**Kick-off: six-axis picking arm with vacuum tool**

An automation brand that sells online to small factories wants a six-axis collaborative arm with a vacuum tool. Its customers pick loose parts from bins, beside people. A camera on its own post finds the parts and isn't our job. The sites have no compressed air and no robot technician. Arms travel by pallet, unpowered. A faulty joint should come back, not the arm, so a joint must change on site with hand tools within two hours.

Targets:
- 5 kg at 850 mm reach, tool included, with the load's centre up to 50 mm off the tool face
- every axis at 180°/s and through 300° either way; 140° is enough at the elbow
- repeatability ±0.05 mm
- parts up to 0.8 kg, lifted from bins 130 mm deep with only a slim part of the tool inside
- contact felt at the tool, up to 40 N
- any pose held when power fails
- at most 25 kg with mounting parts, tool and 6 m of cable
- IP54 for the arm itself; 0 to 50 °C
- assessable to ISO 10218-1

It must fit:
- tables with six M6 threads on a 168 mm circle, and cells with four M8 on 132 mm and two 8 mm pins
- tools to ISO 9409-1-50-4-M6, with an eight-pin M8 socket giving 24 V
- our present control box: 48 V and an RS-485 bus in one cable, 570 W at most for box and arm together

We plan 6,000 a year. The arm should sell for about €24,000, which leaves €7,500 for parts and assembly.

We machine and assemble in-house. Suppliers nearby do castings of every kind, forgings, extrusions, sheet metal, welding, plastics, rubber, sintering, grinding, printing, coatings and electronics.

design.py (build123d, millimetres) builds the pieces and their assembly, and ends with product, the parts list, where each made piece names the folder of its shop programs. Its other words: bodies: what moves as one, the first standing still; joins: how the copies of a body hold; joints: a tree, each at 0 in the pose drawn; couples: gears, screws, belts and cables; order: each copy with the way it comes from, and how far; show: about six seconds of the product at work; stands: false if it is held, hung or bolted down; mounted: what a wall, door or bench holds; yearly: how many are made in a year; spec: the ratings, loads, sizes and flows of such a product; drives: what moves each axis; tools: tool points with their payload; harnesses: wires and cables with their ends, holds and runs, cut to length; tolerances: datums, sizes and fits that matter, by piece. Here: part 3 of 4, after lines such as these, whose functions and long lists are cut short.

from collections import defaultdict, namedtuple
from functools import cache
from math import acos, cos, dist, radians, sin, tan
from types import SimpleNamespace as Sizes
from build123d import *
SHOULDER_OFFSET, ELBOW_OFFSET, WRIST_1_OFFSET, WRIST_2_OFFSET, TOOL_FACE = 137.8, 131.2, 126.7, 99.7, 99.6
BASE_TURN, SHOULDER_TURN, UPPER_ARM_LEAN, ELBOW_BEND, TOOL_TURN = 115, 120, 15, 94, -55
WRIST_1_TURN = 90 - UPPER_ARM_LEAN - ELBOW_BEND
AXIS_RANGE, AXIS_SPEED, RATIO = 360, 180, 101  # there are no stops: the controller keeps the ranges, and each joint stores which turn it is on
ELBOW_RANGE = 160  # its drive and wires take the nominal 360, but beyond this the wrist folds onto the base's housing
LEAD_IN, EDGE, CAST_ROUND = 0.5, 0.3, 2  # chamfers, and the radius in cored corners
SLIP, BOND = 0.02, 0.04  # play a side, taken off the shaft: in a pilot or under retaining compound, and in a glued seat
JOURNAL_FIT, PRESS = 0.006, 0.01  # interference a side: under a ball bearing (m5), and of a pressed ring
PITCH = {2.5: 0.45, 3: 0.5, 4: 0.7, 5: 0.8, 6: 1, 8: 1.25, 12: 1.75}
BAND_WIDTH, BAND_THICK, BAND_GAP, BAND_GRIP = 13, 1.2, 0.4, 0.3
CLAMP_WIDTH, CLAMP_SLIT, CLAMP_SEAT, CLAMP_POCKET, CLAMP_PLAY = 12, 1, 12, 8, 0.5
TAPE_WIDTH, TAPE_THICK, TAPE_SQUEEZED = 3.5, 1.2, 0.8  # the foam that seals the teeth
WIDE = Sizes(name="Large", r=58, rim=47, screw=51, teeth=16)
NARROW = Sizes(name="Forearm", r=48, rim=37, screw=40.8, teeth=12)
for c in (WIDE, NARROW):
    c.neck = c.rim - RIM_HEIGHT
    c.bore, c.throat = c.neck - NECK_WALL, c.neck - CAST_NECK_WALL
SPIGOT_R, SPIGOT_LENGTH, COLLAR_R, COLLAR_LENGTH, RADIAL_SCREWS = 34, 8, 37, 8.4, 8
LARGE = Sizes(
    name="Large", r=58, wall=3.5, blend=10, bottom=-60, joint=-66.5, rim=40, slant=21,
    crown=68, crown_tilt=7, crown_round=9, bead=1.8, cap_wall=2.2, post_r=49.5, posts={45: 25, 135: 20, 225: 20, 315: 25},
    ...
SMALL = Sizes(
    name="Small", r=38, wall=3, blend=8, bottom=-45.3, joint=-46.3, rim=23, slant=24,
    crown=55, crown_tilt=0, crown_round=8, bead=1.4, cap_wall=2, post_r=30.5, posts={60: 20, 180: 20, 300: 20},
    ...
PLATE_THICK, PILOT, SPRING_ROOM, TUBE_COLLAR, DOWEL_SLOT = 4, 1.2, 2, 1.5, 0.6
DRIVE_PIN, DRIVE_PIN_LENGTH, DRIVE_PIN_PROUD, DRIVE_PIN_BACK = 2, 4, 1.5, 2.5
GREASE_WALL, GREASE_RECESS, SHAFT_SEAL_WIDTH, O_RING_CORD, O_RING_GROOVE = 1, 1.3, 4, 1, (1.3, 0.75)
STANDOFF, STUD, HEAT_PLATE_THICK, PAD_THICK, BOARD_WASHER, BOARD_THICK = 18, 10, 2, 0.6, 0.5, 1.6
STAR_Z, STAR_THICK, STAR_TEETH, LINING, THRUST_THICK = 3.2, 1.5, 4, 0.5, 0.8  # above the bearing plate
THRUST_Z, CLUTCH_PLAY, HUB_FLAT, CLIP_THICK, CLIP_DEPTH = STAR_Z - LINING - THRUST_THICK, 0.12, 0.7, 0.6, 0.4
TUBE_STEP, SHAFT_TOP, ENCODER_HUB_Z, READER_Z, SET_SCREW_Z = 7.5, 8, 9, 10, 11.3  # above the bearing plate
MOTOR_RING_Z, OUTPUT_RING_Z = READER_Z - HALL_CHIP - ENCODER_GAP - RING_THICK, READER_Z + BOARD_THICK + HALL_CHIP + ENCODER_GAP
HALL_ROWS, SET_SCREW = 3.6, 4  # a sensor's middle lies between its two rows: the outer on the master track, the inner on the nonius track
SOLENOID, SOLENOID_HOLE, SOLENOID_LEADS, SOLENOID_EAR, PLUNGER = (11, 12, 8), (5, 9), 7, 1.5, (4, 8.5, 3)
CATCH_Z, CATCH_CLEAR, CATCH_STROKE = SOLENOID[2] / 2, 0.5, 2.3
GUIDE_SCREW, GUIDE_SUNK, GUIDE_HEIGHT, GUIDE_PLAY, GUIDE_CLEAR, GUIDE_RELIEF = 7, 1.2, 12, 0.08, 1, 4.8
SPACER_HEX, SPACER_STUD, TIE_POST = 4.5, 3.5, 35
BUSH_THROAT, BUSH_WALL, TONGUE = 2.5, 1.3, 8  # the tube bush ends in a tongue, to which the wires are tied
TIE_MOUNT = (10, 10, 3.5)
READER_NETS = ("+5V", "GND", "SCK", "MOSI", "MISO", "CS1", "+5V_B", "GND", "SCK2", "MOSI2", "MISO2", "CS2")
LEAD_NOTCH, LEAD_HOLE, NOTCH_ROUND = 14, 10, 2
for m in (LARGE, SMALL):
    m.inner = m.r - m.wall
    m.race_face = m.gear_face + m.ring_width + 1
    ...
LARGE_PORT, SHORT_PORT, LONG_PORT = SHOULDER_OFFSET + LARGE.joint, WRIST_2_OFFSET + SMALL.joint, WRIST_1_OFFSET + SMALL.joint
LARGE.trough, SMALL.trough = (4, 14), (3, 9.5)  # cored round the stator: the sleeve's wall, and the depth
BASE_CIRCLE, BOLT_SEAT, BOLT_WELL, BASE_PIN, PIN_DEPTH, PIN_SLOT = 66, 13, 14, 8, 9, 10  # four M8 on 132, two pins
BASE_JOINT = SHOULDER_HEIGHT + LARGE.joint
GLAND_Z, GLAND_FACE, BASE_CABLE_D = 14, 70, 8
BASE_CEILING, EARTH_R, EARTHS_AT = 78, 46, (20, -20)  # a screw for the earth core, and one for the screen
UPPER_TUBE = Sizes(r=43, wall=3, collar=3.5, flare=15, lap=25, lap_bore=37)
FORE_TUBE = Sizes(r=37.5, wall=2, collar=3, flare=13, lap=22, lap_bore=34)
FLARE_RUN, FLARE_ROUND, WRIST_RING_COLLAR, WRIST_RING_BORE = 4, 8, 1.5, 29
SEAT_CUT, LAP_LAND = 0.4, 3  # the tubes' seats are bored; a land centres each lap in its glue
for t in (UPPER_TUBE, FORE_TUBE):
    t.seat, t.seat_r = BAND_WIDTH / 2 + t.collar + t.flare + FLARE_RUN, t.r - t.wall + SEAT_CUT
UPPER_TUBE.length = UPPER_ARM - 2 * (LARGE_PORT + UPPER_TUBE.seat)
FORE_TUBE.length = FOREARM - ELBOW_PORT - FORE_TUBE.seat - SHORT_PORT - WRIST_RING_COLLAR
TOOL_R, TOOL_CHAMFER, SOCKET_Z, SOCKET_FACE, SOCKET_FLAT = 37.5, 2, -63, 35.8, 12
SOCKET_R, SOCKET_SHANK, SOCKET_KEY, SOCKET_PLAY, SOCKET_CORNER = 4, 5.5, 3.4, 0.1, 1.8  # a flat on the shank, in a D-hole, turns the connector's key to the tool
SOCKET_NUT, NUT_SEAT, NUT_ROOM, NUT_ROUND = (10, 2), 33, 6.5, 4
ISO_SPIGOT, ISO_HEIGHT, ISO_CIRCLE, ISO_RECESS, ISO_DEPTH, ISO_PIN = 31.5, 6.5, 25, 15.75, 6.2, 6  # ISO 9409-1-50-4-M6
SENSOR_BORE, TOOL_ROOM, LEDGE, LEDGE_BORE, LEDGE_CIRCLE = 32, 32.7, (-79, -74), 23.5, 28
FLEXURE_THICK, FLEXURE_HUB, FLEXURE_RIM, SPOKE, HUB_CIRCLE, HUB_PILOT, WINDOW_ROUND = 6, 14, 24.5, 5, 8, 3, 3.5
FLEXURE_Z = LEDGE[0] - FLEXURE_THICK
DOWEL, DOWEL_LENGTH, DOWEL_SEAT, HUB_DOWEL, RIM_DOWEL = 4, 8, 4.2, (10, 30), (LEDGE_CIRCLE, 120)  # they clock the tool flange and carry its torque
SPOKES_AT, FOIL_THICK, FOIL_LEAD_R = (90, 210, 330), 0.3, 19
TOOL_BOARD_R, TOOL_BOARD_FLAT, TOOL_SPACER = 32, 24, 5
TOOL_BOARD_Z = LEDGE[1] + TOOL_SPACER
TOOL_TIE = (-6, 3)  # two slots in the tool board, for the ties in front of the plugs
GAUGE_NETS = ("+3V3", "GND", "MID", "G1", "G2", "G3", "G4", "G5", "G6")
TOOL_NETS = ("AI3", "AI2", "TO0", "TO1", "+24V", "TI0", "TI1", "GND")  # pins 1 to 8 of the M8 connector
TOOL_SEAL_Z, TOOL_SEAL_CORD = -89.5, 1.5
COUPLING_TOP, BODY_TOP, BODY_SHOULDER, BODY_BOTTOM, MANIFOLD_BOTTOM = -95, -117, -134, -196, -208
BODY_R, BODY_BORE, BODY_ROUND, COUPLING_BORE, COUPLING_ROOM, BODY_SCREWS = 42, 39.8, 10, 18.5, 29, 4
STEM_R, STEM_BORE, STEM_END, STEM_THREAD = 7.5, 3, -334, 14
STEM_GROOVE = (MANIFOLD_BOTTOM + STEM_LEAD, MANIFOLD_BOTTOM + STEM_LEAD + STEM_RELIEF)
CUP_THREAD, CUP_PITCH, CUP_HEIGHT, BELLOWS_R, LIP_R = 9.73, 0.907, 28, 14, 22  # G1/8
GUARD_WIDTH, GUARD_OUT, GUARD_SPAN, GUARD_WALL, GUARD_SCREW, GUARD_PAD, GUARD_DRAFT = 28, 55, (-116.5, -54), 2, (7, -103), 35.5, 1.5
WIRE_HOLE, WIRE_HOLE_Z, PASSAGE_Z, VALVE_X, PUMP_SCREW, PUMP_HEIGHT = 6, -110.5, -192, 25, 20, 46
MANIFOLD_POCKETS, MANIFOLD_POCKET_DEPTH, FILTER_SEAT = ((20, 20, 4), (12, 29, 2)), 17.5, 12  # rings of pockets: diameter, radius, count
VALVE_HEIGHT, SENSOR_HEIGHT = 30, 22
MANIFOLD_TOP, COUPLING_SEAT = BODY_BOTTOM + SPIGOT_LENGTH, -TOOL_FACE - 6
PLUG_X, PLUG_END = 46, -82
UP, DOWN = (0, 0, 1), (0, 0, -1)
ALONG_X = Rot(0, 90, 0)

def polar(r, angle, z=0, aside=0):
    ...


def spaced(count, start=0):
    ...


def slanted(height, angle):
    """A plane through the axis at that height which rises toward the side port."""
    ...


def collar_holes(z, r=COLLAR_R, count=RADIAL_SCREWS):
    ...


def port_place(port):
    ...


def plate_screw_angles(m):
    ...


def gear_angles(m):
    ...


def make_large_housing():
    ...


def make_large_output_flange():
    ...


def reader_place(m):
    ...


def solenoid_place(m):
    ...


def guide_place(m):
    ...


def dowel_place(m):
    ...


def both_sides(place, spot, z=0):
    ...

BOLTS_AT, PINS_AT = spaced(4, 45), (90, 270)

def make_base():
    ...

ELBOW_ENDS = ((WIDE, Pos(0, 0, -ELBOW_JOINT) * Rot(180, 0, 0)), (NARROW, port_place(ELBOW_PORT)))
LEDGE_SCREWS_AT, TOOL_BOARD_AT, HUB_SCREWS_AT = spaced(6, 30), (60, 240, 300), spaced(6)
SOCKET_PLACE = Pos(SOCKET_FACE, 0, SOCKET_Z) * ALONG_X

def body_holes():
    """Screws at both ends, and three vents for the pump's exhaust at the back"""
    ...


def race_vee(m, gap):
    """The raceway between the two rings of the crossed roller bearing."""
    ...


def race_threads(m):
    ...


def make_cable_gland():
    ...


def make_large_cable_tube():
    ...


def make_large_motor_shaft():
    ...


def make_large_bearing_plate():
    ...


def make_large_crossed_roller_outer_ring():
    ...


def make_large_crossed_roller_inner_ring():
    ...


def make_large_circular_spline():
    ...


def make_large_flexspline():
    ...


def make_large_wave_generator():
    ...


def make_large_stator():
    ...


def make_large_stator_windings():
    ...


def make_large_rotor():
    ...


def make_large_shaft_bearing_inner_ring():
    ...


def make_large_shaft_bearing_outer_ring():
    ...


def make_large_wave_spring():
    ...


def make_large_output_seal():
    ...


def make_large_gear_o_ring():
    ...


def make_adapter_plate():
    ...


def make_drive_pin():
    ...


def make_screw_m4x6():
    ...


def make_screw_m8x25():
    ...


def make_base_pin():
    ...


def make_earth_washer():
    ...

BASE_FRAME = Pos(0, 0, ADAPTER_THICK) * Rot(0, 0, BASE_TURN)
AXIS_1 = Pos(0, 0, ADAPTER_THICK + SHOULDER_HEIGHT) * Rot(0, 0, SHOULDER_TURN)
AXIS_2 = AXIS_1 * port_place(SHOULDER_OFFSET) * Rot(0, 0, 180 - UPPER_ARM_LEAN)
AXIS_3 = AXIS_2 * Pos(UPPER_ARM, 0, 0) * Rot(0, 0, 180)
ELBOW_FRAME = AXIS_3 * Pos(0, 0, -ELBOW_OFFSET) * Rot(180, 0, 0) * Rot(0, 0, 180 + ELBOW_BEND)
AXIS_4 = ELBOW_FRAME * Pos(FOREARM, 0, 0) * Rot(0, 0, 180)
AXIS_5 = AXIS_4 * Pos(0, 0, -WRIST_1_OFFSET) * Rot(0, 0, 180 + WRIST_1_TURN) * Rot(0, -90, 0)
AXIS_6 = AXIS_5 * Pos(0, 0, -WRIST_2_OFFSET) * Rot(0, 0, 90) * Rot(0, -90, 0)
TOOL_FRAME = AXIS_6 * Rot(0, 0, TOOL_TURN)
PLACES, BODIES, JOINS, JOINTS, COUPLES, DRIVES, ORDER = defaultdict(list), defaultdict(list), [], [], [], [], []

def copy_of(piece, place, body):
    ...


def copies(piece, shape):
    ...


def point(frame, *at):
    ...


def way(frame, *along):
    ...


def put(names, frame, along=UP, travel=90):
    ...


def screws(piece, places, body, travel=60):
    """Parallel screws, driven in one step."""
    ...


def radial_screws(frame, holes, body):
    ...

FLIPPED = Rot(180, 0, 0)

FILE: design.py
def module(name, m, housing_piece, frame, coupling, case, output, angle, limit=AXIS_RANGE, carries_itself=False):
    """One drive module, built aside as a group. coupling: where its output flange meets the next piece; angle: the axis's reading as drawn."""
    out, motor, size = coupling * Pos(0, 0, -m.joint), f"{name} rotor", m.name

    def own(piece, z=0, body=case, at=frame):
        return copy_of(f"{size} {piece}", at * Pos(0, 0, z), body)

    def bearing(z, seat_body):
        return [own("shaft bearing inner ring", z, motor), own("shaft bearing outer ring", z, seat_body)]

    housing = copy_of(housing_piece, frame, case)
    stack, coils, magnets, shaft = own("stator"), own("stator windings"), own("rotor", body=motor), own("motor shaft", body=motor)
    rear, front, plate = bearing(m.rear_bearing, case), bearing(m.front_bearing, output), own("bearing plate")
    cam, hat = own("wave generator", body=motor), own("flexspline")
    key = copy_of("Drive pin", frame * Pos(m.cam_r + DRIVE_PIN_PROUD - DRIVE_PIN_LENGTH, 0, m.cam_top - DRIVE_PIN_BACK) * ALONG_X, motor)
    gear = [cam, hat, own("crossed roller outer ring"), own("crossed roller inner ring", 0, output, out), own("circular spline", 0, output, out),
            own("gear O-ring", m.gear_seat - m.hat - O_RING_GROOVE[1] / 2)]
    seal, spring = own("output seal", m.bottom + LEAD_IN), own("wave spring", m.front_bearing - SPRING_ROOM, output)
    flange, tube = own("output flange", 0, output, out), own("cable tube", 0, output, out)
    wall, lip = own("grease wall"), own("shaft seal", at=frame * Pos(0, 0, m.grease_wall_z) * FLIPPED)
    hub, star = own("brake hub", body=motor), own("brake star", m.plate + STAR_Z, f"{name} star", frame * Rot(0, 0, m.brake_at + 180 / STAR_TEETH))
    linings = [own("friction washer", m.plate + STAR_Z + z, motor) for z in (STAR_THICK, -LINING)]
    clutch = [linings[0], star, linings[1], own("thrust washer", m.plate + THRUST_Z, motor), own("disc spring", m.spring_z, motor)]
    clip = own("retaining ring", m.spring_z - CLIP_THICK, motor)
    motor_ring, output_ring = own("encoder ring", m.plate + MOTOR_RING_Z, motor), own("encoder ring", m.plate + OUTPUT_RING_Z, output)
    ring_hub, set_screw = own("encoder hub", body=output), frame * Rot(0, 0, m.set_screw_at) * Pos(m.tip_r - SLIP + SET_SCREW, 0, m.plate + SET_SCREW_Z) * ALONG_X
    brake, grommet = frame * solenoid_place(m), copy_of("Lead bush", frame * Pos(m.lead_exit, 0, m.plate), case)
    solenoid, plunger = copy_of("Brake solenoid", brake, case), copy_of("Brake plunger", brake, f"{name} catch")
    catch, guide = own("brake catch", 0, f"{name} catch", brake * Pos(0, 0, CATCH_Z) * ALONG_X), frame * guide_place(m)
    fit_catch = [{"group": f"{name} solenoid", "steps": [{"put": [plunger]}, put(catch, frame, travel=10), put(solenoid, brake, (1, 0, 0), 20),
                                                         put(own("catch guide", at=guide), brake, (-1, 0, 0), 20)]},
                 put(f"@{name} solenoid", frame), screws("Screw M3x16", both_sides(guide, (0, GUIDE_SCREW), GUIDE_HEIGHT), case)]
    dowel = copy_of("Plate dowel", frame * dowel_place(m) * Pos(0, 0, -DOWEL_LENGTH / 2), case)
    reader = copy_of(m.reader, frame * reader_place(m) * Pos(0, 0, READER_Z), case)
    heat_plate, bush = own("heat plate", m.heat_plate), own("tube bush", m.heat_plate, at=frame * Rot(0, 0, m.sockets["tube"][0]))
    tie_post = copy_of("Tie post", frame * Pos(m.tie_post) * Rot(0, 0, 30), case)
    pad, board = own("thermal pad", m.board - BOARD_WASHER), own("drive board", m.board)
    washers = [copy_of("Board washer", frame * Pos(polar(m.post_r, a, m.board - BOARD_WASHER)), case) for a in m.posts]
    posts = [copy_of(f"Cap standoff {length}", frame * Rot(0, 0, a) * Pos(m.post_r, 0, m.board_top), case) for a, length in m.posts.items()]
    JOINS.extend([[stack, housing, "glue"], [magnets, shaft, "glue"], [key, shaft, "press"], [cam, shaft, "glue"], [rear[0], shaft, "press"], [front[0], shaft, "press"],
                  [rear[1], plate, "glue"], [grommet, plate, "press"], [seal, housing, "press"], [wall, housing, "glue"], [lip, wall, "press"], [tube, flange, "glue"],
                  [hub, shaft, "press"], [motor_ring, hub, "glue"], [output_ring, ring_hub, "glue"], [bush, heat_plate, "press"],
                  [dowel, housing, "press"], [clip, hub, "snap"], *([w, board, "glue"] for w in washers)])
    ORDER.append({"group": name, "steps": [
        {"put": [housing]}, put(dowel, frame), put([stack, coils], frame),
        {"group": f"{name} shaft", "steps": [
            {"put": [shaft]}, put(key, frame, (1, 0, 0), 20), put(magnets, frame), put(rear, frame), put(plate, frame), put(grommet, frame),
            {"group": f"{name} brake", "steps": [{"put": [hub]}, *(put(disc, frame, DOWN) for disc in clutch), put(clip, frame, DOWN), put(motor_ring, frame)]},
            put(f"@{name} brake", frame)]},
        put(f"@{name} shaft", frame, travel=140),
        screws("Screw M{}x{}".format(*m.plate_screw), [frame * Pos(polar(m.post_r, a, m.plate)) for a in plate_screw_angles(m)], case),
        screws("Plate standoff", [frame * Rot(0, 0, a) * Pos(m.post_r, 0, m.plate) for a in m.posts], case, 70),
        {"group": f"{name} grease wall", "steps": [{"put": [wall]}, put(lip, frame, DOWN)]}, put(f"@{name} grease wall", frame, DOWN), put(gear, frame, DOWN),
        screws(f"Screw M{m.screw}x{m.gear_screw}", [frame * Pos(polar(m.gear_circle, a, m.race_face)) * FLIPPED for a in gear_angles(m)], case),
        put(seal, frame, DOWN), put(front, frame, DOWN),
        {"group": f"{name} output", "steps": [{"put": [flange]}, put(tube, frame, DOWN, 120), put(spring, frame, travel=120)]}, put(f"@{name} output", frame, DOWN, 120),
        screws(f"Screw M{m.screw}x{m.out_screw}", [out * Pos(polar(m.out_circle, a, m.gear_face - m.out_grip)) * FLIPPED for a in spaced(m.out_screws)], output),
        *fit_catch, screws("Screw M2.5x5", both_sides(brake, SOLENOID_HOLE, SOLENOID_EAR), case), put(tie_post, frame),
        screws("Reader spacer", both_sides(frame * reader_place(m), m.reader_hole), case), put(reader, frame),
        screws("Screw M2.5x5", both_sides(frame * reader_place(m), m.reader_hole, READER_Z + BOARD_THICK), case),
        {"group": f"{name} encoder", "steps": [{"put": [ring_hub]}, put(output_ring, frame, DOWN)]}, put(f"@{name} encoder", frame), screws("Set screw", [set_screw], output),
        {"group": f"{name} heat plate", "steps": [{"put": [heat_plate]}, put(bush, frame, DOWN)]}, put(f"@{name} heat plate", frame), put(pad, frame),
        {"group": f"{name} board", "steps": [{"put": [board]}, put(washers, frame, DOWN)]}, put(f"@{name} board", frame), put(posts, frame)]})
    on, moves = (output, case) if carries_itself else (case, output)
    hinge = {"type": "hinge", "at": point(frame, 0, 0, race_vee(m, 0)[1][1]), "axis": way(frame, *UP)}
    # The catch is held in by the coil's current, and out by a spring inside the solenoid
    JOINTS.extend([{"name": name, "on": on, "moves": moves, **hinge, "range": [-limit - angle, limit - angle]}, {"name": motor, "on": case, "moves": motor, **hinge},
                   {"name": f"{name} catch", "type": "slide", "on": case, "moves": f"{name} catch", "at": point(brake, 0, 0, SOLENOID[2] / 2), "axis": way(brake, -1, 0, 0),
                    "range": [0, CATCH_STROKE], "holds_by": [solenoid, catch]}])
    # The star turns with the motor, and slips between its linings only when the catch stops it from speed.
    JOINTS.append({"name": f"{name} clutch", "on": motor, "moves": f"{name} star", **hinge, "at": point(frame, 0, 0, m.plate + STAR_Z), "holds_by": [linings[1], star]})
    # Drive the axis and the motor follows: the cam works through the fixed flexspline on the circular spline
    COUPLES.append({"follows": motor, "drive": name, "ratio": -RATIO if carries_itself else RATIO, "between": [cam, gear[4]], "unit": True})
    DRIVES.append({"joint": name, "by": [stack, magnets], "rated": m.rated, "peak": m.peak, "speed": AXIS_SPEED, "brake": True})
    return Sizes(name=name, m=m, frame=frame, case=case, housing=housing, flange=flange, board=board, reader=reader, coils=coils, solenoid=solenoid,
                 posts=posts, bush=bush, tie_post=tie_post, mounts=[])


def clamped(c, frame, body, notched, toothed):
    """The sealing tape round the teeth, two half clamps, two tangential screws and the band."""
    sides, tape = [frame, frame * Rot(0, 0, 180)], copy_of(f"{c.name} coupling tape", frame, body)
    ORDER.append({"put": [tape], "in_place": "wound"})
    for side in sides:
        half = copy_of(f"{c.name} half clamp", side, body)
        ORDER.append(put(half, side, (0, 1, 0), 70))
        JOINS.extend([[half, notched, "clamp"], [half, toothed, "clamp"]])
    ORDER.extend(screws("Screw M4x20", [side * Pos(c.screw, CLAMP_SEAT, 0) * Rot(-90, 0, 0)], body) for side in sides)
    band = copy_of(f"{c.name} band", frame, body)
    ORDER.append({"put": [band], "in_place": "opened"})
    return band


def screwed(frame, body):
    """A ring of radial screws and the band."""
    ORDER.extend(radial_screws(frame, collar_holes(-COLLAR_LENGTH / 2), body))
    band = copy_of("Wrist band", frame, body)
    ORDER.append({"put": [band], "in_place": "opened"})
    return band


def arm_tube(group, body, *parts):
    """An end, the tube and the other end, bonded in a jig that clocks the ends by their couplings. parts: (piece, place). Gives the ends and the steps."""
    first, tube, last = (copy_of(piece, place, body) for piece, place in parts)
    JOINS.extend([[first, tube, "glue"], [last, tube, "glue"]])
    start = parts[0][1]
    steps = [{"put": [first]}, put(tube, start), put(last, start)]
    ORDER.extend([{"group": group, "steps": steps}, put(f"@{group}", start)])
    return first, last, steps


def tie_mount(frame, r, z, on, body, steps=ORDER):
    """Stuck into the bore of radius r, z inside a piece's coupling. Gives the holds of the power wires and of the bus pair."""
    place = frame * Pos(r, 0, z) * Rot(0, -90, 0)
    mount = copy_of("Tie mount", place, body)
    JOINS.append([mount, on, "glue"])
    steps.append(put(mount, frame, DOWN, 60))
    return {line: {"tie": mount, "at": point(place, 0, aside, TIE_MOUNT[2] + up), "along": way(frame, *UP), "after": mount} for line, aside, up in (("power", -1, 1.8), ("bus", 2, 1))}


def build_base():
    """The base takes its module and its cable while it is open underneath; then it is bolted to the plate."""
    f, seat, earths = BASE_FRAME, BASE_FRAME * Pos(0, 0, BASE_JOINT), [BASE_FRAME * Pos(polar(EARTH_R, a, BASE_CEILING)) * FLIPPED for a in EARTHS_AT]
    plate, base = copy_of("Adapter plate", f, "base"), copy_of("Base", f, "base")
    ORDER.extend([{"put": [base]}, screws("Cable gland", [f * Pos(GLAND_FACE, 0, GLAND_Z) * ALONG_X], "base")])
    j = module("base", LARGE, "Large housing", AXIS_1, seat, "shoulder link", "base", SHOULDER_TURN - BASE_TURN, carries_itself=True)
    ORDER.append(put("@base", seat))
    clamped(WIDE, seat, "base", base, j.flange)
    ORDER.extend([screws("Earth washer", earths, "base", 100), screws("Screw M4x6", [e * Pos(0, 0, 0.8) for e in earths], "base", 100)])
    pins = screws("Base pin", [f * Pos(polar(BASE_CIRCLE, a, -PIN_DEPTH)) for a in PINS_AT], "base")
    JOINS.extend([p, plate, "press"] for p in pins["put"])
    bolts = [{"put": [copy_of("Screw M8x25", f * Pos(polar(BASE_CIRCLE, a, BOLT_SEAT)), "base")], "path": [way(f, 0, 0, 40), way(f, *polar(60, a))]} for a in BOLTS_AT]
    ORDER[:] = [{"put": [plate]}, pins, {"group": "foot", "steps": ORDER[:]}, put("@foot", f), *bolts]
    return j


def build_tool_end():
    f, body = TOOL_FRAME, "tool"
    housing, flexure, flange, foil = (copy_of(piece, f, body) for piece in ("Tool housing", "Sensor flexure", "Tool flange", "Gauge foil"))
    dowels = [copy_of("Flange dowel", f * Pos(polar(*at, z - DOWEL_LENGTH / 2)), body) for at, z in ((HUB_DOWEL, FLEXURE_Z), (RIM_DOWEL, LEDGE[0]))]
    JOINS.extend([[foil, flexure, "glue"], [dowels[0], flange, "press"], [dowels[1], flexure, "press"]])
    ORDER.append({"group": "tool end", "steps": [
        {"put": [flange]}, {"put": [copy_of("Tool flange O-ring", f * Pos(0, 0, TOOL_SEAL_Z), body)], "in_place": "opened"},
        put(dowels[0], f), put(flexure, f), put(dowels[1], f), put(foil, f),
        screws("Screw M3x10", [f * Pos(polar(HUB_CIRCLE, a, LEDGE[0])) for a in HUB_SCREWS_AT], body), put(housing, f),
        screws("Screw M3x10", [f * Pos(polar(LEDGE_CIRCLE, a, LEDGE[1])) for a in LEDGE_SCREWS_AT], body),
        screws("Tool connector", [f * SOCKET_PLACE], body), screws("Connector nut", [f * SOCKET_PLACE * Pos(0, 0, NUT_SEAT - SOCKET_FACE) * FLIPPED], body, 10),
        screws("Board spacer", [f * Pos(polar(LEDGE_CIRCLE, a, LEDGE[1])) for a in TOOL_BOARD_AT], body),
        put(copy_of("Tool board", f * Pos(0, 0, TOOL_BOARD_Z), body), f),
        screws("Screw M2.5x5", [f * Pos(polar(LEDGE_CIRCLE, a, TOOL_BOARD_Z + BOARD_THICK)) for a in TOOL_BOARD_AT], body)]})


def build_vacuum_tool():
    """The coupling and its lead stay on the arm. The pump unit is built and tested aside, plugged to the lead, and held by four screws."""
    f, body = TOOL_FRAME, "tool"
    coupling, shell, manifold, stem, plug, guard = (copy_of(piece, f, body) for piece in ("Tool coupling", "Pump housing", "Manifold", "Suction stem", "Tool plug", "Plug guard"))
    dowel, sieve = copy_of("Tool pin", f * Pos(ISO_CIRCLE, 0, -TOOL_FACE - 4.2), body), copy_of("Filter disc", f * Pos(0, 0, STEM_END + FILTER_SEAT), body)
    cup = [copy_of(piece, f * Pos(0, 0, STEM_END), body) for piece in ("Cup fitting", "Cup bellows", "Cup lip")]
    grommet = copy_of("Tool wire bush", f * Pos(GUARD_PAD, 0, WIRE_HOLE_Z) * ALONG_X, body)
    JOINS.extend([[dowel, "Tool flange-1", "press"], [grommet, coupling, "press"], [sieve, stem, "press"]])
    top = f * Pos(0, 0, MANIFOLD_TOP)
    ORDER.extend([
        put(dowel, f, DOWN), put(coupling, f, DOWN), screws("Screw M6x12", [f * Pos(polar(ISO_CIRCLE, a, COUPLING_SEAT)) * FLIPPED for a in BOLTS_AT], body),
        put(grommet, f, (1, 0, 0)), put(plug, f, (1, 0, 0)),
        {"group": "pump", "steps": [
            {"put": [manifold]}, *(screws("Passage plug", [f * Rot(0, 0, a) * Pos(BODY_BORE - 1.5, 0, PASSAGE_Z) * ALONG_X], body) for a in spaced(2)),
            put(copy_of("Pump O-ring", top * Pos(0, 0, O_RING_GROOVE[1] / 2), body), f), put(copy_of("Vacuum pump", top, body), f),
            screws("Screw M3x10", both_sides(top, (0, PUMP_SCREW), 4), body),
            put(copy_of("Release valve", top * Pos(VALVE_X, 0, 0), body), f), put(copy_of("Pressure sensor", top * Pos(-VALVE_X, 0, 0), body), f),
            put(shell, f), *radial_screws(f, body_holes()[BODY_SCREWS:2 * BODY_SCREWS], body),
            {"group": "stem", "steps": [{"put": [stem]}, {"put": [copy_of("Stem O-ring", f * Pos(0, 0, sum(STEM_GROOVE) / 2), body)], "in_place": "opened"},
                                        put(sieve, f, DOWN), put(cup, f, DOWN)]}, put("@stem", f, DOWN)]},
        put("@pump", f, DOWN), *radial_screws(f, body_holes()[:BODY_SCREWS], body), put(guard, f, (1, 0, 0)),
        screws("Cap screw", [f * Pos(GUARD_PAD + GUARD_WALL, side * GUARD_SCREW[0], GUARD_SCREW[1]) * ALONG_X for side in (1, -1)], body)])


def build_arm():
    """From the plate out to the tool flange. Gives the six modules."""
    j1, seat = build_base(), AXIS_1 * port_place(LARGE_PORT)
    j2 = module("shoulder", LARGE, "Large housing", AXIS_2, seat, "upper arm", "shoulder link", 90 - UPPER_ARM_LEAN, carries_itself=True)
    ORDER.append(put("@shoulder", seat))
    j2.closed = clamped(WIDE, seat, "shoulder link", j1.housing, j2.flange)

    low, high = AXIS_2 * port_place(LARGE_PORT), AXIS_3 * port_place(LARGE_PORT)
    first, last, steps = arm_tube("upper tube", "upper arm", ("Upper arm flare", low), ("Upper arm tube", low * Pos(0, 0, UPPER_TUBE.seat)), ("Upper arm flare", high))
    clamped(WIDE, low, "upper arm", j2.housing, first)
    j2.mounts += [tie_mount(frame, UPPER_TUBE.lap_bore, UPPER_TUBE.seat, end, "upper arm", steps) for frame, end in ((low, first), (high, last))]
    seat, mouth = (ELBOW_FRAME * place for _, place in ELBOW_ENDS)
    j3 = module("elbow", LARGE, "Large housing", AXIS_3, seat, "upper arm", "forearm", -ELBOW_BEND, ELBOW_RANGE)
    ORDER.append(put("@elbow", low))
    j3.closed = clamped(WIDE, high, "upper arm", j3.housing, last)

    elbow = copy_of("Elbow piece", ELBOW_FRAME, "forearm")
    ORDER.append(put(elbow, seat, DOWN))
    clamped(WIDE, seat, "forearm", elbow, j3.flange)
    j3.mounts.append(tie_mount(mouth * FLIPPED, NARROW.throat, BAND_WIDTH / 2, elbow, "forearm"))
    seats = [AXIS_4 * port_place(SHORT_PORT), AXIS_5 * port_place(LONG_PORT), AXIS_6 * port_place(SHORT_PORT), TOOL_FRAME * Pos(0, 0, SMALL.joint)]
    first, last, _ = arm_tube("fore tube", "forearm", ("Forearm flare", mouth), ("Forearm tube", mouth * Pos(0, 0, FORE_TUBE.seat)), ("Forearm spigot", seats[0]))
    clamped(NARROW, mouth, "forearm", elbow, first)
    j3.mounts.append(tie_mount(seats[0], WRIST_RING_BORE, TIE_MOUNT[0] / 2 - SPIGOT_LENGTH, last, "forearm"))

    links, wrists = ["forearm", "wrist 1 link", "wrist 2 link", "tool"], []
    for k, (piece, frame, angle) in enumerate((("Small housing", AXIS_4, WRIST_1_TURN - 90), ("Wrist 2 housing", AXIS_5, 90), ("Small housing", AXIS_6, TOOL_TURN))):
        wrists.append(module(f"wrist {k + 1}", SMALL, piece, frame, seats[k + 1], links[k], links[k + 1], angle))
        ORDER.append(put(f"@wrist {k + 1}", seats[k], DOWN, 30))
        wrists[k].closed = screwed(seats[k], links[k])
        ORDER.append(put(copy_of("Slide ring", seats[k + 1], links[k + 1]), seats[k + 1], DOWN, 30))
    build_tool_end()
    ORDER.append(put("@tool end", TOOL_FRAME, DOWN, 30))
    screwed(seats[3], "tool")
    return [j1, j2, j3, *wrists]


def close_cap(j):
    m = j.m
    lid, gasket = copy_of(f"{m.name} cap", j.frame, j.case), copy_of(f"{m.name} cap gasket", j.frame * slanted(m.rim, m.slant).location, j.case)
    JOINS.append([gasket, lid, "glue"])  # the foam is self-adhesive
    ORDER.extend([{"group": f"{j.name} cap", "steps": [{"put": [lid]}, put(gasket, j.frame, DOWN)]}, put(f"@{j.name} cap", j.frame, travel=60),
                  screws("Cap screw", [j.frame * Pos(polar(m.post_r, a, m.board_top + post + m.cap_wall)) for a, post in m.posts.items()], j.case, 20)])


MODULES = build_arm()
for j in MODULES:
    close_cap(j)
build_vacuum_tool()

# ================================================================ wiring
# 48 V, 4.2 A (12 A at the peak) and the RS-485 bus come from the control box by the base cable, and go from board to board through the hollow joints.
# The main fuse and the stop button belong to the control box, which is left out. A stop brakes the motors and then cuts the 48 V, and the six catches drop in.
# The supply has two wires and two contacts a pole: AWG20 in the base, AWG22 up to wrist 1, and AWG26 behind the 4 A fuse at each wrist board's inlet; the tool board has one of 1.5 A.
# A wrist board's inlet is a latched JST XA and its outlet a JST XH, so that the two leads can't change places; a large board's two supply sockets are wired alike.
# The bus is a twisted pair with plugs of its own. The base cable's screen goes to the base, and the arm's metal screens the rest.
# All are tied on both sides of each joint, and twist between: on 122 mm along the axis of a large joint (2940 degrees a metre), 150 in the base (2400) and 99 in a wrist (3630).
# Each drive board makes 12 V for its gates. J1 and J2: supply. J6 and J7: bus. J3: motor, from the three-phase bridge; a large one takes 10 A, 14 A at the peak, by two contacts a phase.
# J4: the reader of the motor's and the output's encoder. J5: brake solenoid, 48 V, 42 mA, on Q7 and Q8 in series.
# Each encoder has its own processor, 5 V and 3.3 V. Either channel takes the torque off and drops the catch, and each reads back the other's supply and cut-off.
# The tool board makes 3.3 V, and 24 V behind a switch that limits it to 1 A. J3: strain gauges. J2: the M8 connector, with the pump on TO0, the valve on TO1 and the pressure sensor on AI2.
HARNESSES = []
COLOURS = ("red", "black", "yellow", "green", "blue", "white", "orange", "brown", "grey", "violet", "pink", "white-black")
M8_COLOURS = ("white", "brown", "green", "yellow", "grey", "pink", "blue", "red")  # DIN 47100
PHASE_COLOURS = {"U": "red", "V": "white", "W": "black"}
LEADS = {"Large": {"motor": 75, "reader": 31, "brake": 48, "tube": 35, "port": 29, "tube bus": 40, "port bus": 34},
         "Small": {"motor": 70, "reader": 31, "brake": 45, "tube": 26, "port": 26, "tube bus": 32, "port bus": 30}}
LOOP = 7  # the wires' loop over a tie or a plug
MOTOR_PLUG_TOP, TIE_BACK = 16.4, 2  # the plug's height over the board, and how far a tie lies from the tongue's end


def socket(board, ref, **more):
    return {"board": board, "ref": ref, **more}


def terminal(copy, by, frame, at, out, row=(0, 1, 0), **more):
    return {"on": copy, "by": by, "at": point(frame, *at), "out": way(frame, *out), "row": way(frame, *row), **more}


def points(frame, *places):
    return [point(frame, *p) for p in places]


def harness(name, after, ends, runs, wires, **more):
    HARNESSES.append({"name": name, "after": after, "ends": ends, "runs": runs, "wires": wires, **more})


def line_wires(line, size, amps, fused=False):
    if line == "bus":
        kinds = [("BUS_A", "AWG28 PTFE flex white", 0.05), ("BUS_B", "AWG28 PTFE flex blue", 0.05)]
    else:
        kinds = 2 * [("+48V>+48V_IN" if fused else "+48V", f"{size} PTFE flex red", amps / 2)] + 2 * [("GND", f"{size} PTFE flex black", amps / 2)]
    return [[net, f"a.{k}", f"b.{k}", kind, load] for k, (net, kind, load) in enumerate(kinds, 1)]


def run_of(line, via, cover=None):
    cover = "twisted" if line == "bus" else cover
    return {"via": via, "cover": cover} if cover else via


def down_the_tube(j, line):
    """From the plug on the board over to the tie on the tube bush, and down through the hollow shaft."""
    m, (name, ref, off) = j.m, ("tube bus", "J6", 1.5) if line == "bus" else ("tube", "J1", -0.7)
    (angle, r, aside), side, top = m.sockets[name], m.sockets["tube bus"][0], m.heat_plate + m.bush_height + TONGUE
    tie = {"tie": j.bush, "at": point(j.frame, *polar(off, side, top - TIE_BACK)), "along": way(j.frame, *UP)}
    return Sizes(end=socket(j.board, ref, fitted_in_place=True), tie=tie, loop=[LEADS[m.name][name], point(j.frame, *polar(r / 2, angle, top - TIE_BACK + LOOP, aside / 2))],
                 onward=points(j.frame, polar(off, side, m.plate), polar(off, side, m.flange_back)))


def out_by_the_port(j, line):
    """From the plug on the board over its edge to its side of the tie post, and down into the side port."""
    m, (name, ref, off) = j.m, ("port bus", "J7", 3.4) if line == "bus" else ("port", "J2", -4)
    (_, r, aside), y, z = m.sockets[name], m.tie_post[1] + off, m.plate + TIE_POST - 3
    tie = {"tie": j.tie_post, "at": point(j.frame, m.tie_r, y, z), "along": way(j.frame, *UP)}
    return Sizes(end=socket(j.board, ref), tie=tie, loop=[LEADS[m.name][name], point(j.frame, (r + m.tie_r) / 2, (aside + y) / 2, m.board_top + MOTOR_PLUG_TOP + LOOP)],
                 onward=points(j.frame, (m.tie_r + 3, y, m.board - 8)))


def wire_module(j):
    m, f = j.m, j.frame
    (_, r, aside), x, each = m.sockets["motor"], m.inner - 6, m.phases.count("U")
    pins = {str(k + 1): point(f, m.lead_exit + 2 * (k % each) - each + 1, 2 * (k // each - 1), m.winding_top) for k in range(len(m.phases))}
    over = points(f, (m.lead_exit, 0, m.plate + 3), (x, aside, m.board), (x, aside, m.board_top + 12), ((r + x) / 2, aside, m.board_top + MOTOR_PLUG_TOP + 5))
    harness(f"{j.name} motor", j.posts[0], {"a": terminal(j.coils, "lead", f, (m.lead_exit, 0, m.winding_top), UP, pins=pins), "b": socket(j.board, "J3", fitted_in_place=True)},
            [["a", LEADS[m.name]["motor"], *over, "b"]],
            [[net, f"a.{k}", f"b.{k}", f"{m.lead} PTFE {PHASE_COLOURS[net]}", m.phase_amps / each] for k, net in enumerate(m.phases, 1)])
    for name, start, ref, angle, size, nets, amps in (
            ("reader", socket(j.reader, "J1"), "J4", m.reader_at, "AWG30", READER_NETS, 0.06),
            ("brake", terminal(j.solenoid, "lead", f * solenoid_place(m), (SOLENOID_LEADS, 0, SOLENOID[2]), UP, pitch=2), "J5", m.brake_at, "AWG28", ("+48V", "BRAKE"), 0.05)):
        edge = m.notch_r + 3.5
        over = points(f, polar(edge, angle, m.board_top + 6), polar((edge + m.sockets[name][1]) / 2, angle, m.board_top + 13))
        harness(f"{j.name} {name}", j.posts[0], {"a": start, "b": socket(j.board, ref)}, [["a", LEADS[m.name][name], *over, "b"]],
                [[net, f"a.{k}", f"b.{k}", f"{size} PTFE {colour}", amps] for k, (net, colour) in enumerate(zip(nets, COLOURS), 1)])


def wire_base(j):
    """Only the first stretch of the 6 m cable"""
    f, wires, after = BASE_FRAME, [], "Earth washer-1"
    ends = {"box": {"by": "open", "at": point(f, GLAND_FACE + 52, 0, GLAND_Z), "out": way(f, -1, 0, 0)},
            "a": {"by": "strip", "at": point(f, GLAND_FACE - 22, 0, GLAND_Z), "along": way(f, -1, 0, 0)}}
    holds, runs = {"gland": {"by": "Cable gland-1", "at": point(f, GLAND_FACE + 12, 0, GLAND_Z), "along": way(f, 1, 0, 0)}}, [["box", 40, "gland", 34, "a"]]
    for line, length in (("power", 245), ("bus", 245)):
        tube = down_the_tube(j, line)
        ends[line], holds[f"{line} tie"] = tube.end, tube.tie
        runs.append(run_of(line, ["a", length, *points(f, (12, 0, 28), (0, 0, 65)), *tube.onward[::-1], f"{line} tie", *tube.loop, line]))
        wires += [(net, to.replace("b.", f"{line}."), *more) for net, _, to, *more in line_wires(line, "AWG20", 4.2)]
    for k, (angle, net, kind) in enumerate(zip(EARTHS_AT, ("PE", "SCREEN"), ("AWG18 PTFE flex green-yellow", "AWG20 PTFE flex grey")), 1):
        side = angle / abs(angle)
        ends[net] = terminal(f"Earth washer-{k}", "ring M4", f, polar(EARTH_R, angle, BASE_CEILING - 0.8), polar(-0.6, angle, aside=0.8 * side), DOWN)
        runs.append(["a", 95, point(f, 20, 26 * side, 48), net])
        wires.append((net, f"{net}.1", kind))
    wires = [[net, f"a.{k}", *more] for k, (net, *more) in enumerate(wires, 1)]
    cores = [[net, str(k), str(k), f"{kind.split()[-1]} {kind.split()[0]}", *amps] for k, (net, _, _, kind, *amps) in enumerate(wires, 1)]  # the last is the screen's drain wire
    harness("Base cable", after, ends, runs, wires, holds=holds, cables=[{"kind": "8x0.5 screened cable", "d": BASE_CABLE_D, "from": "box", "to": "a", "cores": cores}])


def wire_arm(line, j1, j2, j3, j4, j5, j6):
    """A plug passes the side ports, but not a cable tube: there its housing goes on after threading. In the arm tubes the power wires are sleeved, and all are tied at both ends."""
    for name, start, leave, to, enter, lengths, size, amps in (
            ("Shoulder", j1, out_by_the_port, j2, down_the_tube, [196], "AWG22", 3.8), ("Upper arm", j2, out_by_the_port, j3, out_by_the_port, [110, 228, 110], "AWG22", 2.8),
            ("Forearm", j3, down_the_tube, j4, out_by_the_port, [211, 284, 75], "AWG22", 1.8), ("Wrist 1", j4, down_the_tube, j5, out_by_the_port, [172], "AWG26", 1.4),
            ("Wrist 2", j5, down_the_tube, j6, out_by_the_port, [150], "AWG26", 1)):
        a, b = leave(start, line), enter(to, line)
        holds, after = {"first": {**a.tie, "after": to.closed}, "last": {**b.tie, "after": to.closed}}, to.closed
        head, tail = ["a", *a.loop, "first", lengths[0], *a.onward], [*b.onward[::-1], "last", *b.loop, "b"]
        runs = [run_of(line, head + tail)]
        if start.mounts:
            holds["near"], holds["far"] = (mount[line] for mount in start.mounts)
            runs, after = [run_of(line, [*head, "near"]), run_of(line, ["near", lengths[1], "far"], "braid"), run_of(line, ["far", lengths[2], *tail])], holds["near"]["after"]
        harness(f"{name} {line}", after, {"a": {**a.end, "after": to.closed}, "b": {**b.end, "after": to.closed}}, runs, line_wires(line, size, amps, to.m is SMALL), holds=holds)
    a, (ref, aside, lead) = down_the_tube(j6, line), ("J4", 1.4, 18) if line == "bus" else ("J1", -0.6, 6)
    tie = {"tie": "Tool board-1", "at": point(TOOL_FRAME, TOOL_TIE[0], aside, TOOL_BOARD_Z + BOARD_THICK + 2.5), "along": way(TOOL_FRAME, 1, 0, 0)}
    harness(f"Wrist 3 {line}", "Slide ring-3", {"a": a.end, "b": socket("Tool board-1", ref)},
            [run_of(line, ["a", *a.loop, "first", 116, *a.onward, "last", lead, "b"])], line_wires(line, "AWG26", 0.6, fused=True), holds={"first": a.tie, "last": tie})


def wire_tool():
    f, top = TOOL_FRAME, TOOL_BOARD_Z + BOARD_THICK
    foil = terminal("Gauge foil-1", "lead", f, polar(FOIL_LEAD_R, SPOKES_AT[0], LEDGE[0] + FOIL_THICK), UP, (-1, 0, 0), pitch=0.55)
    harness("Gauges", "Tool board-1", {"a": foil, "b": socket("Tool board-1", "J3")}, [["a", 30, point(f, 0, FOIL_LEAD_R - 4, top + 10), "b"]],
            [[net, f"a.{k}", f"b.{k}", f"AWG32 PTFE {colour}", 0.01] for k, (net, colour) in enumerate(zip(GAUGE_NETS, COLOURS), 1)])
    amps = {"+24V": 0.5, "TO0": 0.42, "TO1": 0.05}
    back = terminal("Tool connector-1", "lead", f, (SOCKET_FACE - SOCKET_SHANK, 0, SOCKET_Z), (-1, 0, 0), pitch=0.8)
    harness("Tool port", "Tool board-1", {"a": back, "b": socket("Tool board-1", "J2", fitted_in_place=True)}, [["a", 19, "b"]],
            [[net, f"a.{k}", f"b.{k}", f"AWG28 PTFE {colour}", amps.get(net, 0.02)] for k, (net, colour) in enumerate(zip(TOOL_NETS, M8_COLOURS), 1)])
    units = {"pump": ("Vacuum pump-1", 0, PUMP_HEIGHT, 35, ("+24V", "TO0")), "valve": ("Release valve-1", VALVE_X, VALVE_HEIGHT, 52, ("+24V", "TO1")),
             "sensor": ("Pressure sensor-1", -VALVE_X, SENSOR_HEIGHT, 52, ("+24V", "AI2", "GND"))}
    used = {net: k for k, net in enumerate(("+24V", "TO0", "TO1", "AI2", "GND"), 1)}
    kinds = {net: f"AWG26 PTFE {colour}" for net, colour in zip(TOOL_NETS, M8_COLOURS)}
    pair = {"by": "JST SM 5", "at": point(f, -12, 0, BODY_TOP - 4), "row": way(f, 1, 0, 0), "body": "tool"}
    lead = points(f, (PLUG_X, 0, WIRE_HOLE_Z + 10), (GUARD_PAD, 0, WIRE_HOLE_Z), (COUPLING_BORE, 3, WIRE_HOLE_Z - 3), (0, 22, BODY_TOP - 4))
    harness("Vacuum tool", "Tool plug-1", {"plug": {**terminal("Tool connector-1", "M8 8", f, (PLUG_X, 0, PLUG_END), DOWN), "drawn": "Tool plug-1"},
                                           "pair": {**pair, "out": way(f, 0, 1, 0), "mates": "Pump unit.pair", "fitted_in_place": True}},
            [{"via": ["plug", 120, *lead, "pair"], "cover": "sleeve"}],
            [[net, f"plug.{TOOL_NETS.index(net) + 1}", f"pair.{k}", kinds[net], amps.get(net, 0.02)] for net, k in used.items()])
    ends = {"pair": {**pair, "out": way(f, 0, -1, 0), "mates": "Vacuum tool.pair"},
            "plus": {"by": "splice", "at": point(f, 0, -26, BODY_SHOULDER - 6), "along": way(f, *DOWN), "body": "tool"}}
    runs, wires = [["pair", 32, "plus"]], [["+24V", "pair.1", "plus.1", kinds["+24V"], amps["+24V"]]]
    for name, (copy, x, height, length, nets) in units.items():
        ends[name] = terminal(copy, "solder", f, (x, 0, MANIFOLD_TOP + height), UP, pitch=2)
        runs.append(["plus", length, name])
        wires += [[net, "plus.1" if net == "+24V" else f"pair.{used[net]}", f"{name}.{k}", kinds[net], amps.get(nets[1], 0.02)] for k, net in enumerate(nets, 1)]
    harness("Pump unit", "Pressure sensor-1", ends, runs, wires)


for j in MODULES:
    wire_module(j)
wire_base(MODULES[0])
wire_arm("power", *MODULES)
wire_arm("bus", *MODULES)
wire_tool()

# ================================================================ materials and bought names
GREY, BLUE, BRIGHT, BLACK = "#77767a paint", "#9cc8e0 plastic", "aluminium", "#141416 paint"
WROUGHT, STRONG, CAST = "aluminium 6061-T6", "aluminium 7075-T6", "aluminium A356"
PIECES = {}


def made(material, finish, *names, **more):
    for name in names:
        PIECES[name] = {"folder": name.lower().replace(" ", "_"), "material": material, "finish": finish, **more}


def bought(name, sold_as, material=None, finish=None, grams=None, **more):
    PIECES[name] = {"bought": sold_as, **{k: v for k, v in dict(material=material, finish=finish, grams=grams).items() if v}, **more}


def sized(*names):
    return [f"{m.name} {name}" for name in names for m in (LARGE, SMALL)]


def thread(male, d, start, end, pitch=0):
    return {"male": male, "d": d, "pitch": pitch or PITCH[d], "from": list(start), "to": list(end)}


made(CAST, GREY, "Large housing", "Small housing", "Wrist 2 housing", "Elbow piece")
made(WROUGHT, BRIGHT, "Adapter plate", "Base", "Upper arm tube", "Upper arm flare", "Forearm tube", "Forearm flare", "Forearm spigot", "Tool housing", "Tool flange",
     *sized("output flange", "cable tube", "bearing plate", "grease wall", "encoder hub"))
made(STRONG, BRIGHT, "Large half clamp", "Forearm half clamp", "Sensor flexure")
made("aluminium 5052-H32", BRIGHT, *sized("heat plate"))
made("alloy steel 42CrMo4", "steel", *sized("motor shaft", "brake hub", "brake catch"))
made("spring steel", "grey steel", *sized("brake star", "thrust washer"))
made("sintered steel", "grey steel", *sized("catch guide"))
made("acetal (POM)", "#d9cf9c plastic", *sized("tube bush"))
made("PC-ABS", BLUE, *sized("cap"))
made("PC-ABS", "black plastic", "Plug guard")
made("rubber NBR", "black rubber", "Large band", "Forearm band", "Wrist band")
made("foam", "black rubber", *sized("cap gasket"))  # closed-cell EPDM
made("silicone", "grey rubber", *sized("thermal pad"))  # filled with ceramic
made("PTFE", "#d8d8d8 plastic", "Slide ring")
made("FR4", "green", LARGE.reader, SMALL.reader, "Tool board", *sized("drive board"))
made(WROUGHT, BLACK, "Tool coupling", "Pump housing")
made(WROUGHT, BLACK, "Manifold", threads=[thread(False, 12, (0, 0, STEM_GROOVE[1]), (0, 0, MANIFOLD_BOTTOM + STEM_THREAD + 1.5), 1)])
made(STRONG, BRIGHT, "Suction stem", threads=[thread(True, 12, (0, 0, STEM_GROOVE[1]), (0, 0, MANIFOLD_BOTTOM + STEM_THREAD), 1)])

for m, gear, motor, ball_bearing, grams in (
        (LARGE, "strain wave reducer, hat unit 25 with crossed roller bearing, 100 to 1, 67 N m", "frameless torque motor 85 x 16, bore 36, 1.7 N m, 48 V",
         "thin section bearing 30 x 42 x 7, radial, 2.9 kN", (480, 340, 140, 115, 140, 202, 175, 295, 10, 16, 1, 12, 23)),
        (SMALL, "strain wave reducer, hat unit 14 with crossed roller bearing, 100 to 1, 7.8 N m", "frameless torque motor 50 x 8, bore 20, 0.25 N m, 48 V",
         "BEARING 6803", (135, 95, 40, 36, 24, 40, 43, 53, None, None, 0.4, 5, 7.5))):
    race = [thread(False, h.d, h.at, (*h.at[:2], h.at[2] + h.depth)) for h in race_threads(m)]
    parts = (("crossed roller outer ring", gear, "bearing steel", "bright steel", {}), ("crossed roller inner ring", gear, "bearing steel", "bright steel", {"threads": race}),
             ("circular spline", gear, "ductile iron", "grey steel", {}), ("flexspline", gear, "alloy steel", "steel", {}), ("wave generator", gear, "alloy steel", "bright steel", {}),
             ("stator", motor, "laminated silicon steel", "steel", {}), ("stator windings", motor, "copper, potted", "copper", {}),
             ("rotor", motor, "steel ring with neodymium magnets", "nickel", {}),
             ("shaft bearing inner ring", ball_bearing, "bearing steel", "bright steel", {}), ("shaft bearing outer ring", ball_bearing, "bearing steel", "bright steel", {}),
             ("wave spring", "wave spring washer for a {} bore, free height {}, {} N/mm".format(2 * m.bearing_r, *m.wave_spring), "spring steel", "blackened steel", {}),
             ("output seal", f"rotary shaft seal {2 * m.seal_r} x {2 * m.gear_r + 2} x {m.seal_width}, NBR", "rubber NBR", "black rubber", {}),
             ("encoder ring", f"magnetic encoder ring {2 * m.encoder_r}, bore {2 * m.hub_r:g}, {m.pole_pairs} pole pairs and nonius track", "steel with bonded ferrite", "blackened steel", {}))
    for (name, sold_as, material, finish, more), weight in zip(parts, grams):
        bought(f"{m.name} {name}", sold_as, material, finish, weight, **more)
    bought(f"{m.name} gear O-ring", gear, "rubber NBR", "black rubber", 0.3)
    sheet, free, fitted = m.disc_spring
    bought(f"{m.name} shaft seal", f"rotary shaft seal {2 * m.shaft_r} x {2 * m.shaft_seal_r} x {SHAFT_SEAL_WIDTH}, NBR, without spring", "rubber NBR", "black rubber", round(m.shaft_r / 5))
    bought(f"{m.name} disc spring", f"disc spring {2 * m.clutch_r:g} x {2 * m.hub_r + 0.4:g} x {sheet}, free height {free}", "spring steel", "blackened steel", round(9 * sheet**2, 1))
    bought(f"{m.name} friction washer", f"friction washer {2 * m.clutch_r:g} x {2 * m.hub_r:g} x {LINING}, dry clutch lining, friction 0.35", "resin-bonded fibre", "#5a4a38 plastic", round(m.hub_r / 30, 1))
    bought(f"{m.name} retaining ring", f"spiral retaining ring, light, for a {2 * m.hub_r:g} shaft", "spring steel", "blackened steel", round(m.hub_r / 20, 1))
BRAKE = f"spring-engaged catch brake solenoid 48 V, 2 W, stroke {CATCH_STROKE}, flatted plunger with T-slot"
bought("Brake solenoid", BRAKE, "zinc steel", "zinc steel", 7)
bought("Brake plunger", BRAKE, "soft iron", "nickel", 0.7)
# The plate standoffs lead the drive's heat from the heat plate to the housing, about 1 K/W together.
for name, length, metal, finish, grams in (("Plate standoff", STANDOFF, "aluminium", BRIGHT, 1.3), ("Cap standoff 20", 20, "steel", "zinc steel", 4), ("Cap standoff 25", 25, "steel", "zinc steel", 5)):
    bought(name, f"male-female hexagon standoff M3 x {length} + {STUD}, 5.5 across flats, {metal}", metal, finish, grams,
           threads=[thread(True, 3, (0, 0, 0), (0, 0, -STUD)), thread(False, 3, (0, 0, length), (0, 0, length - 7))])
for name, length in (("Reader spacer", READER_Z), ("Board spacer", TOOL_SPACER), ("Tie post", TIE_POST)):
    bought(name, f"male-female hexagon standoff M2.5 x {length} + {SPACER_STUD}, {SPACER_HEX} across flats, aluminium", "aluminium", BRIGHT, round(0.047 * length, 1),
           threads=[thread(True, 2.5, (0, 0, 0), (0, 0, -SPACER_STUD)), thread(False, 2.5, (0, 0, length), (0, 0, length - SPACER_STUD - EDGE))])
for name in [n for n in PLACES if n.startswith("Screw M")]:
    bought(name, name.replace("Screw", "ISO4762") + (" 8.8" if name in ("Screw M8x25", "Screw M4x6") else " 12.9 thread lock"),
           finish="zinc steel" if name == "Screw M8x25" else None)
for name, sold_as in (("Set screw", "ISO4026 M3x4 thread lock"), ("Flange dowel", "ISO2338 4x8"), ("Plate dowel", "ISO2338 4x8"), ("Passage plug", "ISO4026 M4x5 thread sealant"), ("Earth washer", "ISO7089 M4"),
                      ("Board washer", "ISO7089 M3"), ("Base pin", "ISO2338 8x16"), ("Tool pin", "ISO2338 6x10"), ("Drive pin", "ISO2338 2x4"),
                      ("Stem O-ring", "ORING 10x1.5"), ("Tool flange O-ring", "ORING 61.6x1.5"), ("Pump O-ring", "ORING 9x1")):
    bought(name, sold_as)
bought("Countersunk screw", "ISO10642 M3x8 10.9 thread lock", finish="zinc steel")
bought("Cap screw", "ISO7380 M3x6", finish="stainless steel")
bought("Cable gland", "GLAND M16", finish="black plastic")
for name, hole in (("Lead bush", LEAD_HOLE), ("Tool wire bush", WIRE_HOLE)):
    bought(name, f"ribbed push-in wire bush for a {hole} hole", "silicone rubber", "black rubber", 0.2)
for c in (WIDE, NARROW):
    bought(f"{c.name} coupling tape", f"self-adhesive closed-cell EPDM foam tape {TAPE_WIDTH} x {TAPE_THICK}, one turn on {2 * c.rim}", "foam", "black rubber", 0.2)
bought("Tie mount", f"self-adhesive cable tie mount {TIE_MOUNT[0]} x {TIE_MOUNT[1]}", "PA6", "white plastic", 0.2)
bought("Gauge foil", "strain gauge foil, seven matched half bridges of 1000 ohms", "polyimide", "#c98a2b plastic", 0.2)
bought("Tool connector", "circular connector M8 A, 8 pins, panel, with flat and gasket, 30 V, 1.5 A", "brass", "nickel", 4,
       threads=[thread(True, 8, (0, 0, 0), (0, 0, -SOCKET_SHANK), 0.5), thread(True, 8, (0, 0, 2), (0, 0, 8), 1)])
bought("Connector nut", "panel nut M8 x 0.5, {} across flats, {} thick, thread lock".format(*SOCKET_NUT), "brass", "nickel", 0.6, threads=[thread(False, 8, (0, 0, 0), (0, 0, SOCKET_NUT[1]), 0.5)])
bought("Tool plug", "circular connector plug M8 A, 8 pins, angled, 30 V, 1.5 A", "TPU and brass", "black plastic", 6,
       threads=[thread(False, 8, (SOCKET_FACE + 2, 0, SOCKET_Z), (SOCKET_FACE + 8.5, 0, SOCKET_Z), 1)])
bought("Vacuum pump", "diaphragm vacuum pump 24 V 10 W with brushless drive, 12 l/min, flange port", "PPS and steel", "grey plastic", 110)
bought("Release valve", "solenoid valve 2/2, 24 V 1 W, M5 port, with flyback diode", "brass", "nickel", 25, threads=[thread(True, 5, (0, 0, 0), (0, 0, -3))])
bought("Pressure sensor", "vacuum pressure sensor 24 V, 0 to 10 V, M5 port", "stainless steel", "stainless steel", 10, threads=[thread(True, 5, (0, 0, 0), (0, 0, -3))])
bought("Filter disc", "porous sintered polyethylene filter disc 8.9 x 4.4", "HDPE", "white plastic", 0.2)
CUP = "modular bellows suction cup 44 mm, 1.5 folds, G1/8 male, 60 N"
bought("Cup fitting", CUP, "aluminium", BLACK, 5, threads=[thread(True, CUP_THREAD, (0, 0, 0), (0, 0, 7.5), CUP_PITCH)])
bought("Cup bellows", CUP, "silicone rubber", "#d8402a plastic", 4)
bought("Cup lip", CUP, "silicone rubber", "#3a3430 plastic", 3)

# ================================================================ limits of the fits
TOLERANCES, SHAFT_BAND = {}, [-0.02, 0.02]  # a shaft is drawn with its play taken off


def limits(piece, datums, *features):
    """datums: (r, z) on the face and the round that seat the piece; features: (r, z, size, position)."""
    TOLERANCES[piece] = {"general": "ISO 2768-mK", "datums": [[0, r, z] for r, z in datums],
                         "features": [{"at": [0, r, z], "size": size, **({"position": more[0]} if more else {})} for r, z, size, *more in features]}


def levels(piece, *faces):
    """faces: (r, z, plus or minus), from the face that seats the piece."""
    TOLERANCES[piece]["features"] += [{"at": [0, r, z], "place": band} for r, z, band in faces]


# The levels hold the wave spring's room to 0.5 with the bought gear and bearings, the clutch's stack to 0.2, and the motor encoder's air gap to 0.35.
for name, m, port in (("Large housing", LARGE, None), ("Small housing", SMALL, SHORT_PORT), ("Wrist 2 housing", SMALL, LONG_PORT)):
    pocket = (m.gear_r, m.gear_seat - 5)
    limits(name, [(m.o_ring_r, m.gear_seat), pocket], (*pocket, "H7"), (m.stator_seat, m.stack_z + 4, "H8", 0.08), (m.gear_r + 1, m.bottom + 2, "H8"),
           (m.grease_wall_r, m.gear_seat + GREASE_RECESS / 2, "H8"))
    levels(name, (m.stator_r + 2, m.deck, 0.05), (m.grease_wall_r - 1, m.gear_seat + GREASE_RECESS, 0.05))
    if port:
        TOLERANCES[name]["features"].append({"at": [port - 2, SPIGOT_R, 0], "size": "H8"})
for m in (LARGE, SMALL):
    pilot, seat = (m.ring_r, m.gear_face + 0.6), m.bearing_r + SLIP / 2
    limits(f"{m.name} output flange", [(m.bearing_r + 3, m.gear_face), pilot], (*pilot, "H7"), (seat, m.front_bearing + 2, "JS7", 0.04), (m.seal_r, m.gear_face - 2, "h9"),
           *([(SPIGOT_R - SLIP, m.joint - 1, SHAFT_BAND)] if m is SMALL else []))
    levels(f"{m.name} output flange", (m.bearing_r - 1.5, m.front_bearing - SPRING_ROOM, 0.05), (m.tube_r + 1.5, m.flange_back, 0.1))
    limits(f"{m.name} motor shaft", [(m.journal_r + 0.4, m.rear_bearing), (m.journal_r + JOURNAL_FIT, m.rear_bearing + 2)])
    levels(f"{m.name} motor shaft", (m.journal_r + 0.4, m.gear_face, 0.05))
    tip = (m.tip_r - SLIP, m.plate + SET_SCREW_Z)
    limits(f"{m.name} cable tube", [(m.tube_r + 1, m.flange_back), (m.tube_r - BOND, m.flange_back + 2)], (*tip, SHAFT_BAND))
    pilot = (m.stator_seat - SLIP, m.deck - PILOT / 3)
    limits(f"{m.name} bearing plate", [(m.stator_r + 2, m.deck), pilot], (*pilot, SHAFT_BAND), (seat, m.rear_bearing + 2, "JS7", 0.04))
    levels(f"{m.name} bearing plate", (m.bearing_r - 0.8, m.rear_bearing + m.bearing_width, 0.03), (m.bearing_r + 2, m.plate, 0.05))
    TOLERANCES[f"{m.name} bearing plate"]["features"].append({"at": point(guide_place(m), 0, 0, 0), "place": 0.05})
    TOLERANCES[f"{m.name} catch guide"] = {"general": "ISO 2768-mK", "datums": [[1, 0, 0]], "features": [{"at": [-0.5, 0, GUIDE_SUNK + CATCH_Z + m.catch_d / 2], "size": "H8", "position": 0.1}]}
    rim = (m.grease_wall_r - SLIP, m.grease_wall_z + GREASE_WALL / 2)
    limits(f"{m.name} grease wall", [(m.ring_r, m.grease_wall_z + GREASE_WALL), rim], (*rim, SHAFT_BAND), (m.shaft_seal_r, m.gear_seat - 2, "H8"))
    bore = (m.journal_r - PRESS, m.plate + STAR_Z)
    limits(f"{m.name} brake hub", [(m.journal_r + 0.6, m.rear_bearing + m.bearing_width), bore], (*bore, "JS7"))
    levels(f"{m.name} brake hub", (m.hub_r - CLIP_DEPTH / 2, m.spring_z - CLIP_THICK, 0.03), (m.hub_r + 2, m.clutch_top, 0.03), (m.hub_r + 2, m.plate + MOTOR_RING_Z, 0.04))
for name, t in (("Upper arm", UPPER_TUBE), ("Forearm", FORE_TUBE)):
    limits(f"{name} tube", [(t.r - 0.5, 0), (t.seat_r, t.lap / 2)], *((t.seat_r, z, "H9") for z in (t.lap / 2, t.length - t.lap / 2)))
    land = (t.seat_r - SLIP, t.seat + LAP_LAND / 2)
    limits(f"{name} flare", [(t.r - 0.5, t.seat), land], (*land, SHAFT_BAND))
limits("Forearm spigot", [(COLLAR_R - 1, 0), (SPIGOT_R - SLIP, -1)], (SPIGOT_R - SLIP, -1, SHAFT_BAND), (FORE_TUBE.seat_r - SLIP, WRIST_RING_COLLAR + LAP_LAND / 2, SHAFT_BAND))
limits("Tool housing", [(COLLAR_R - 1, SMALL.joint), (SPIGOT_R, SMALL.joint - 1)], (SPIGOT_R, SMALL.joint - 1, "H8"), (SENSOR_BORE, FLEXURE_Z + 3, "H8"))
limits("Sensor flexure", [(SENSOR_BORE - 1.5, LEDGE[0]), (SENSOR_BORE - SLIP, FLEXURE_Z + 3)], (SENSOR_BORE - SLIP, FLEXURE_Z + 3, SHAFT_BAND))
limits("Tool flange", [(ISO_CIRCLE, -TOOL_FACE), (ISO_RECESS, 3 - TOOL_FACE)], (ISO_RECESS, 3 - TOOL_FACE, "H7"), (ISO_SPIGOT - SLIP, 3 - TOOL_FACE, [-0.006, 2 * SLIP]))  # 63 h8
TOLERANCES["Tool flange"]["features"].append({"at": [ISO_CIRCLE, 0, 3 - TOOL_FACE], "size": "H7", "position": 0.05})
limits("Tool coupling", [(ISO_CIRCLE, -TOOL_FACE), (ISO_SPIGOT, 2 - TOOL_FACE)], (ISO_SPIGOT, 2 - TOOL_FACE, "H8"), (SPIGOT_R - SLIP, BODY_TOP - 1, SHAFT_BAND))

if __name__ == "__main__":
    assembly = Compound(children=[
        *copies("Adapter plate", make_adapter_plate()),  # Adapter plate
        *copies("Base", make_base()),  # Base
        *copies("Base pin", make_base_pin()),  # Base pin
        *copies("Cable gland", make_cable_gland()),  # Cable gland
        *copies("Earth washer", make_earth_washer()),  # Earth washer
        *copies("Screw M4x6", make_screw_m4x6()),  # Screw M4x6
        *copies("Screw M8x25", make_screw_m8x25()),  # Screw M8x25
        *copies("Large housing", make_large_housing()),  # Large housing
        *copies("Large stator", make_large_stator()),  # Large stator
        *copies("Large stator windings", make_large_stator_windings()),  # Large stator windings
        *copies("Large rotor", make_large_rotor()),  # Large rotor
        *copies("Large motor shaft", make_large_motor_shaft()),  # Large motor shaft
        *copies("Large shaft bearing inner ring", make_large_shaft_bearing_inner_ring()),  # Large shaft bearing inner ring
        *copies("Large shaft bearing outer ring", make_large_shaft_bearing_outer_ring()),  # Large shaft bearing outer ring
        *copies("Large bearing plate", make_large_bearing_plate()),  # Large bearing plate
        *copies("Large wave generator", make_large_wave_generator()),  # Large wave generator
        *copies("Large flexspline", make_large_flexspline()),  # Large flexspline
        *copies("Drive pin", make_drive_pin()),  # Drive pin
        *copies("Large crossed roller outer ring", make_large_crossed_roller_outer_ring()),  # Large crossed roller outer ring
        *copies("Large crossed roller inner ring", make_large_crossed_roller_inner_ring()),  # Large crossed roller inner ring
        *copies("Large circular spline", make_large_circular_spline()),  # Large circular spline
        *copies("Large gear O-ring", make_large_gear_o_ring()),  # Large gear O-ring
        *copies("Large output seal", make_large_output_seal()),  # Large output seal
        *copies("Large wave spring", make_large_wave_spring()),  # Large wave spring
        *copies("Large output flange", make_large_output_flange()),  # Large output flange
        *copies("Large cable tube", make_large_cable_tube()),  # Large cable tube
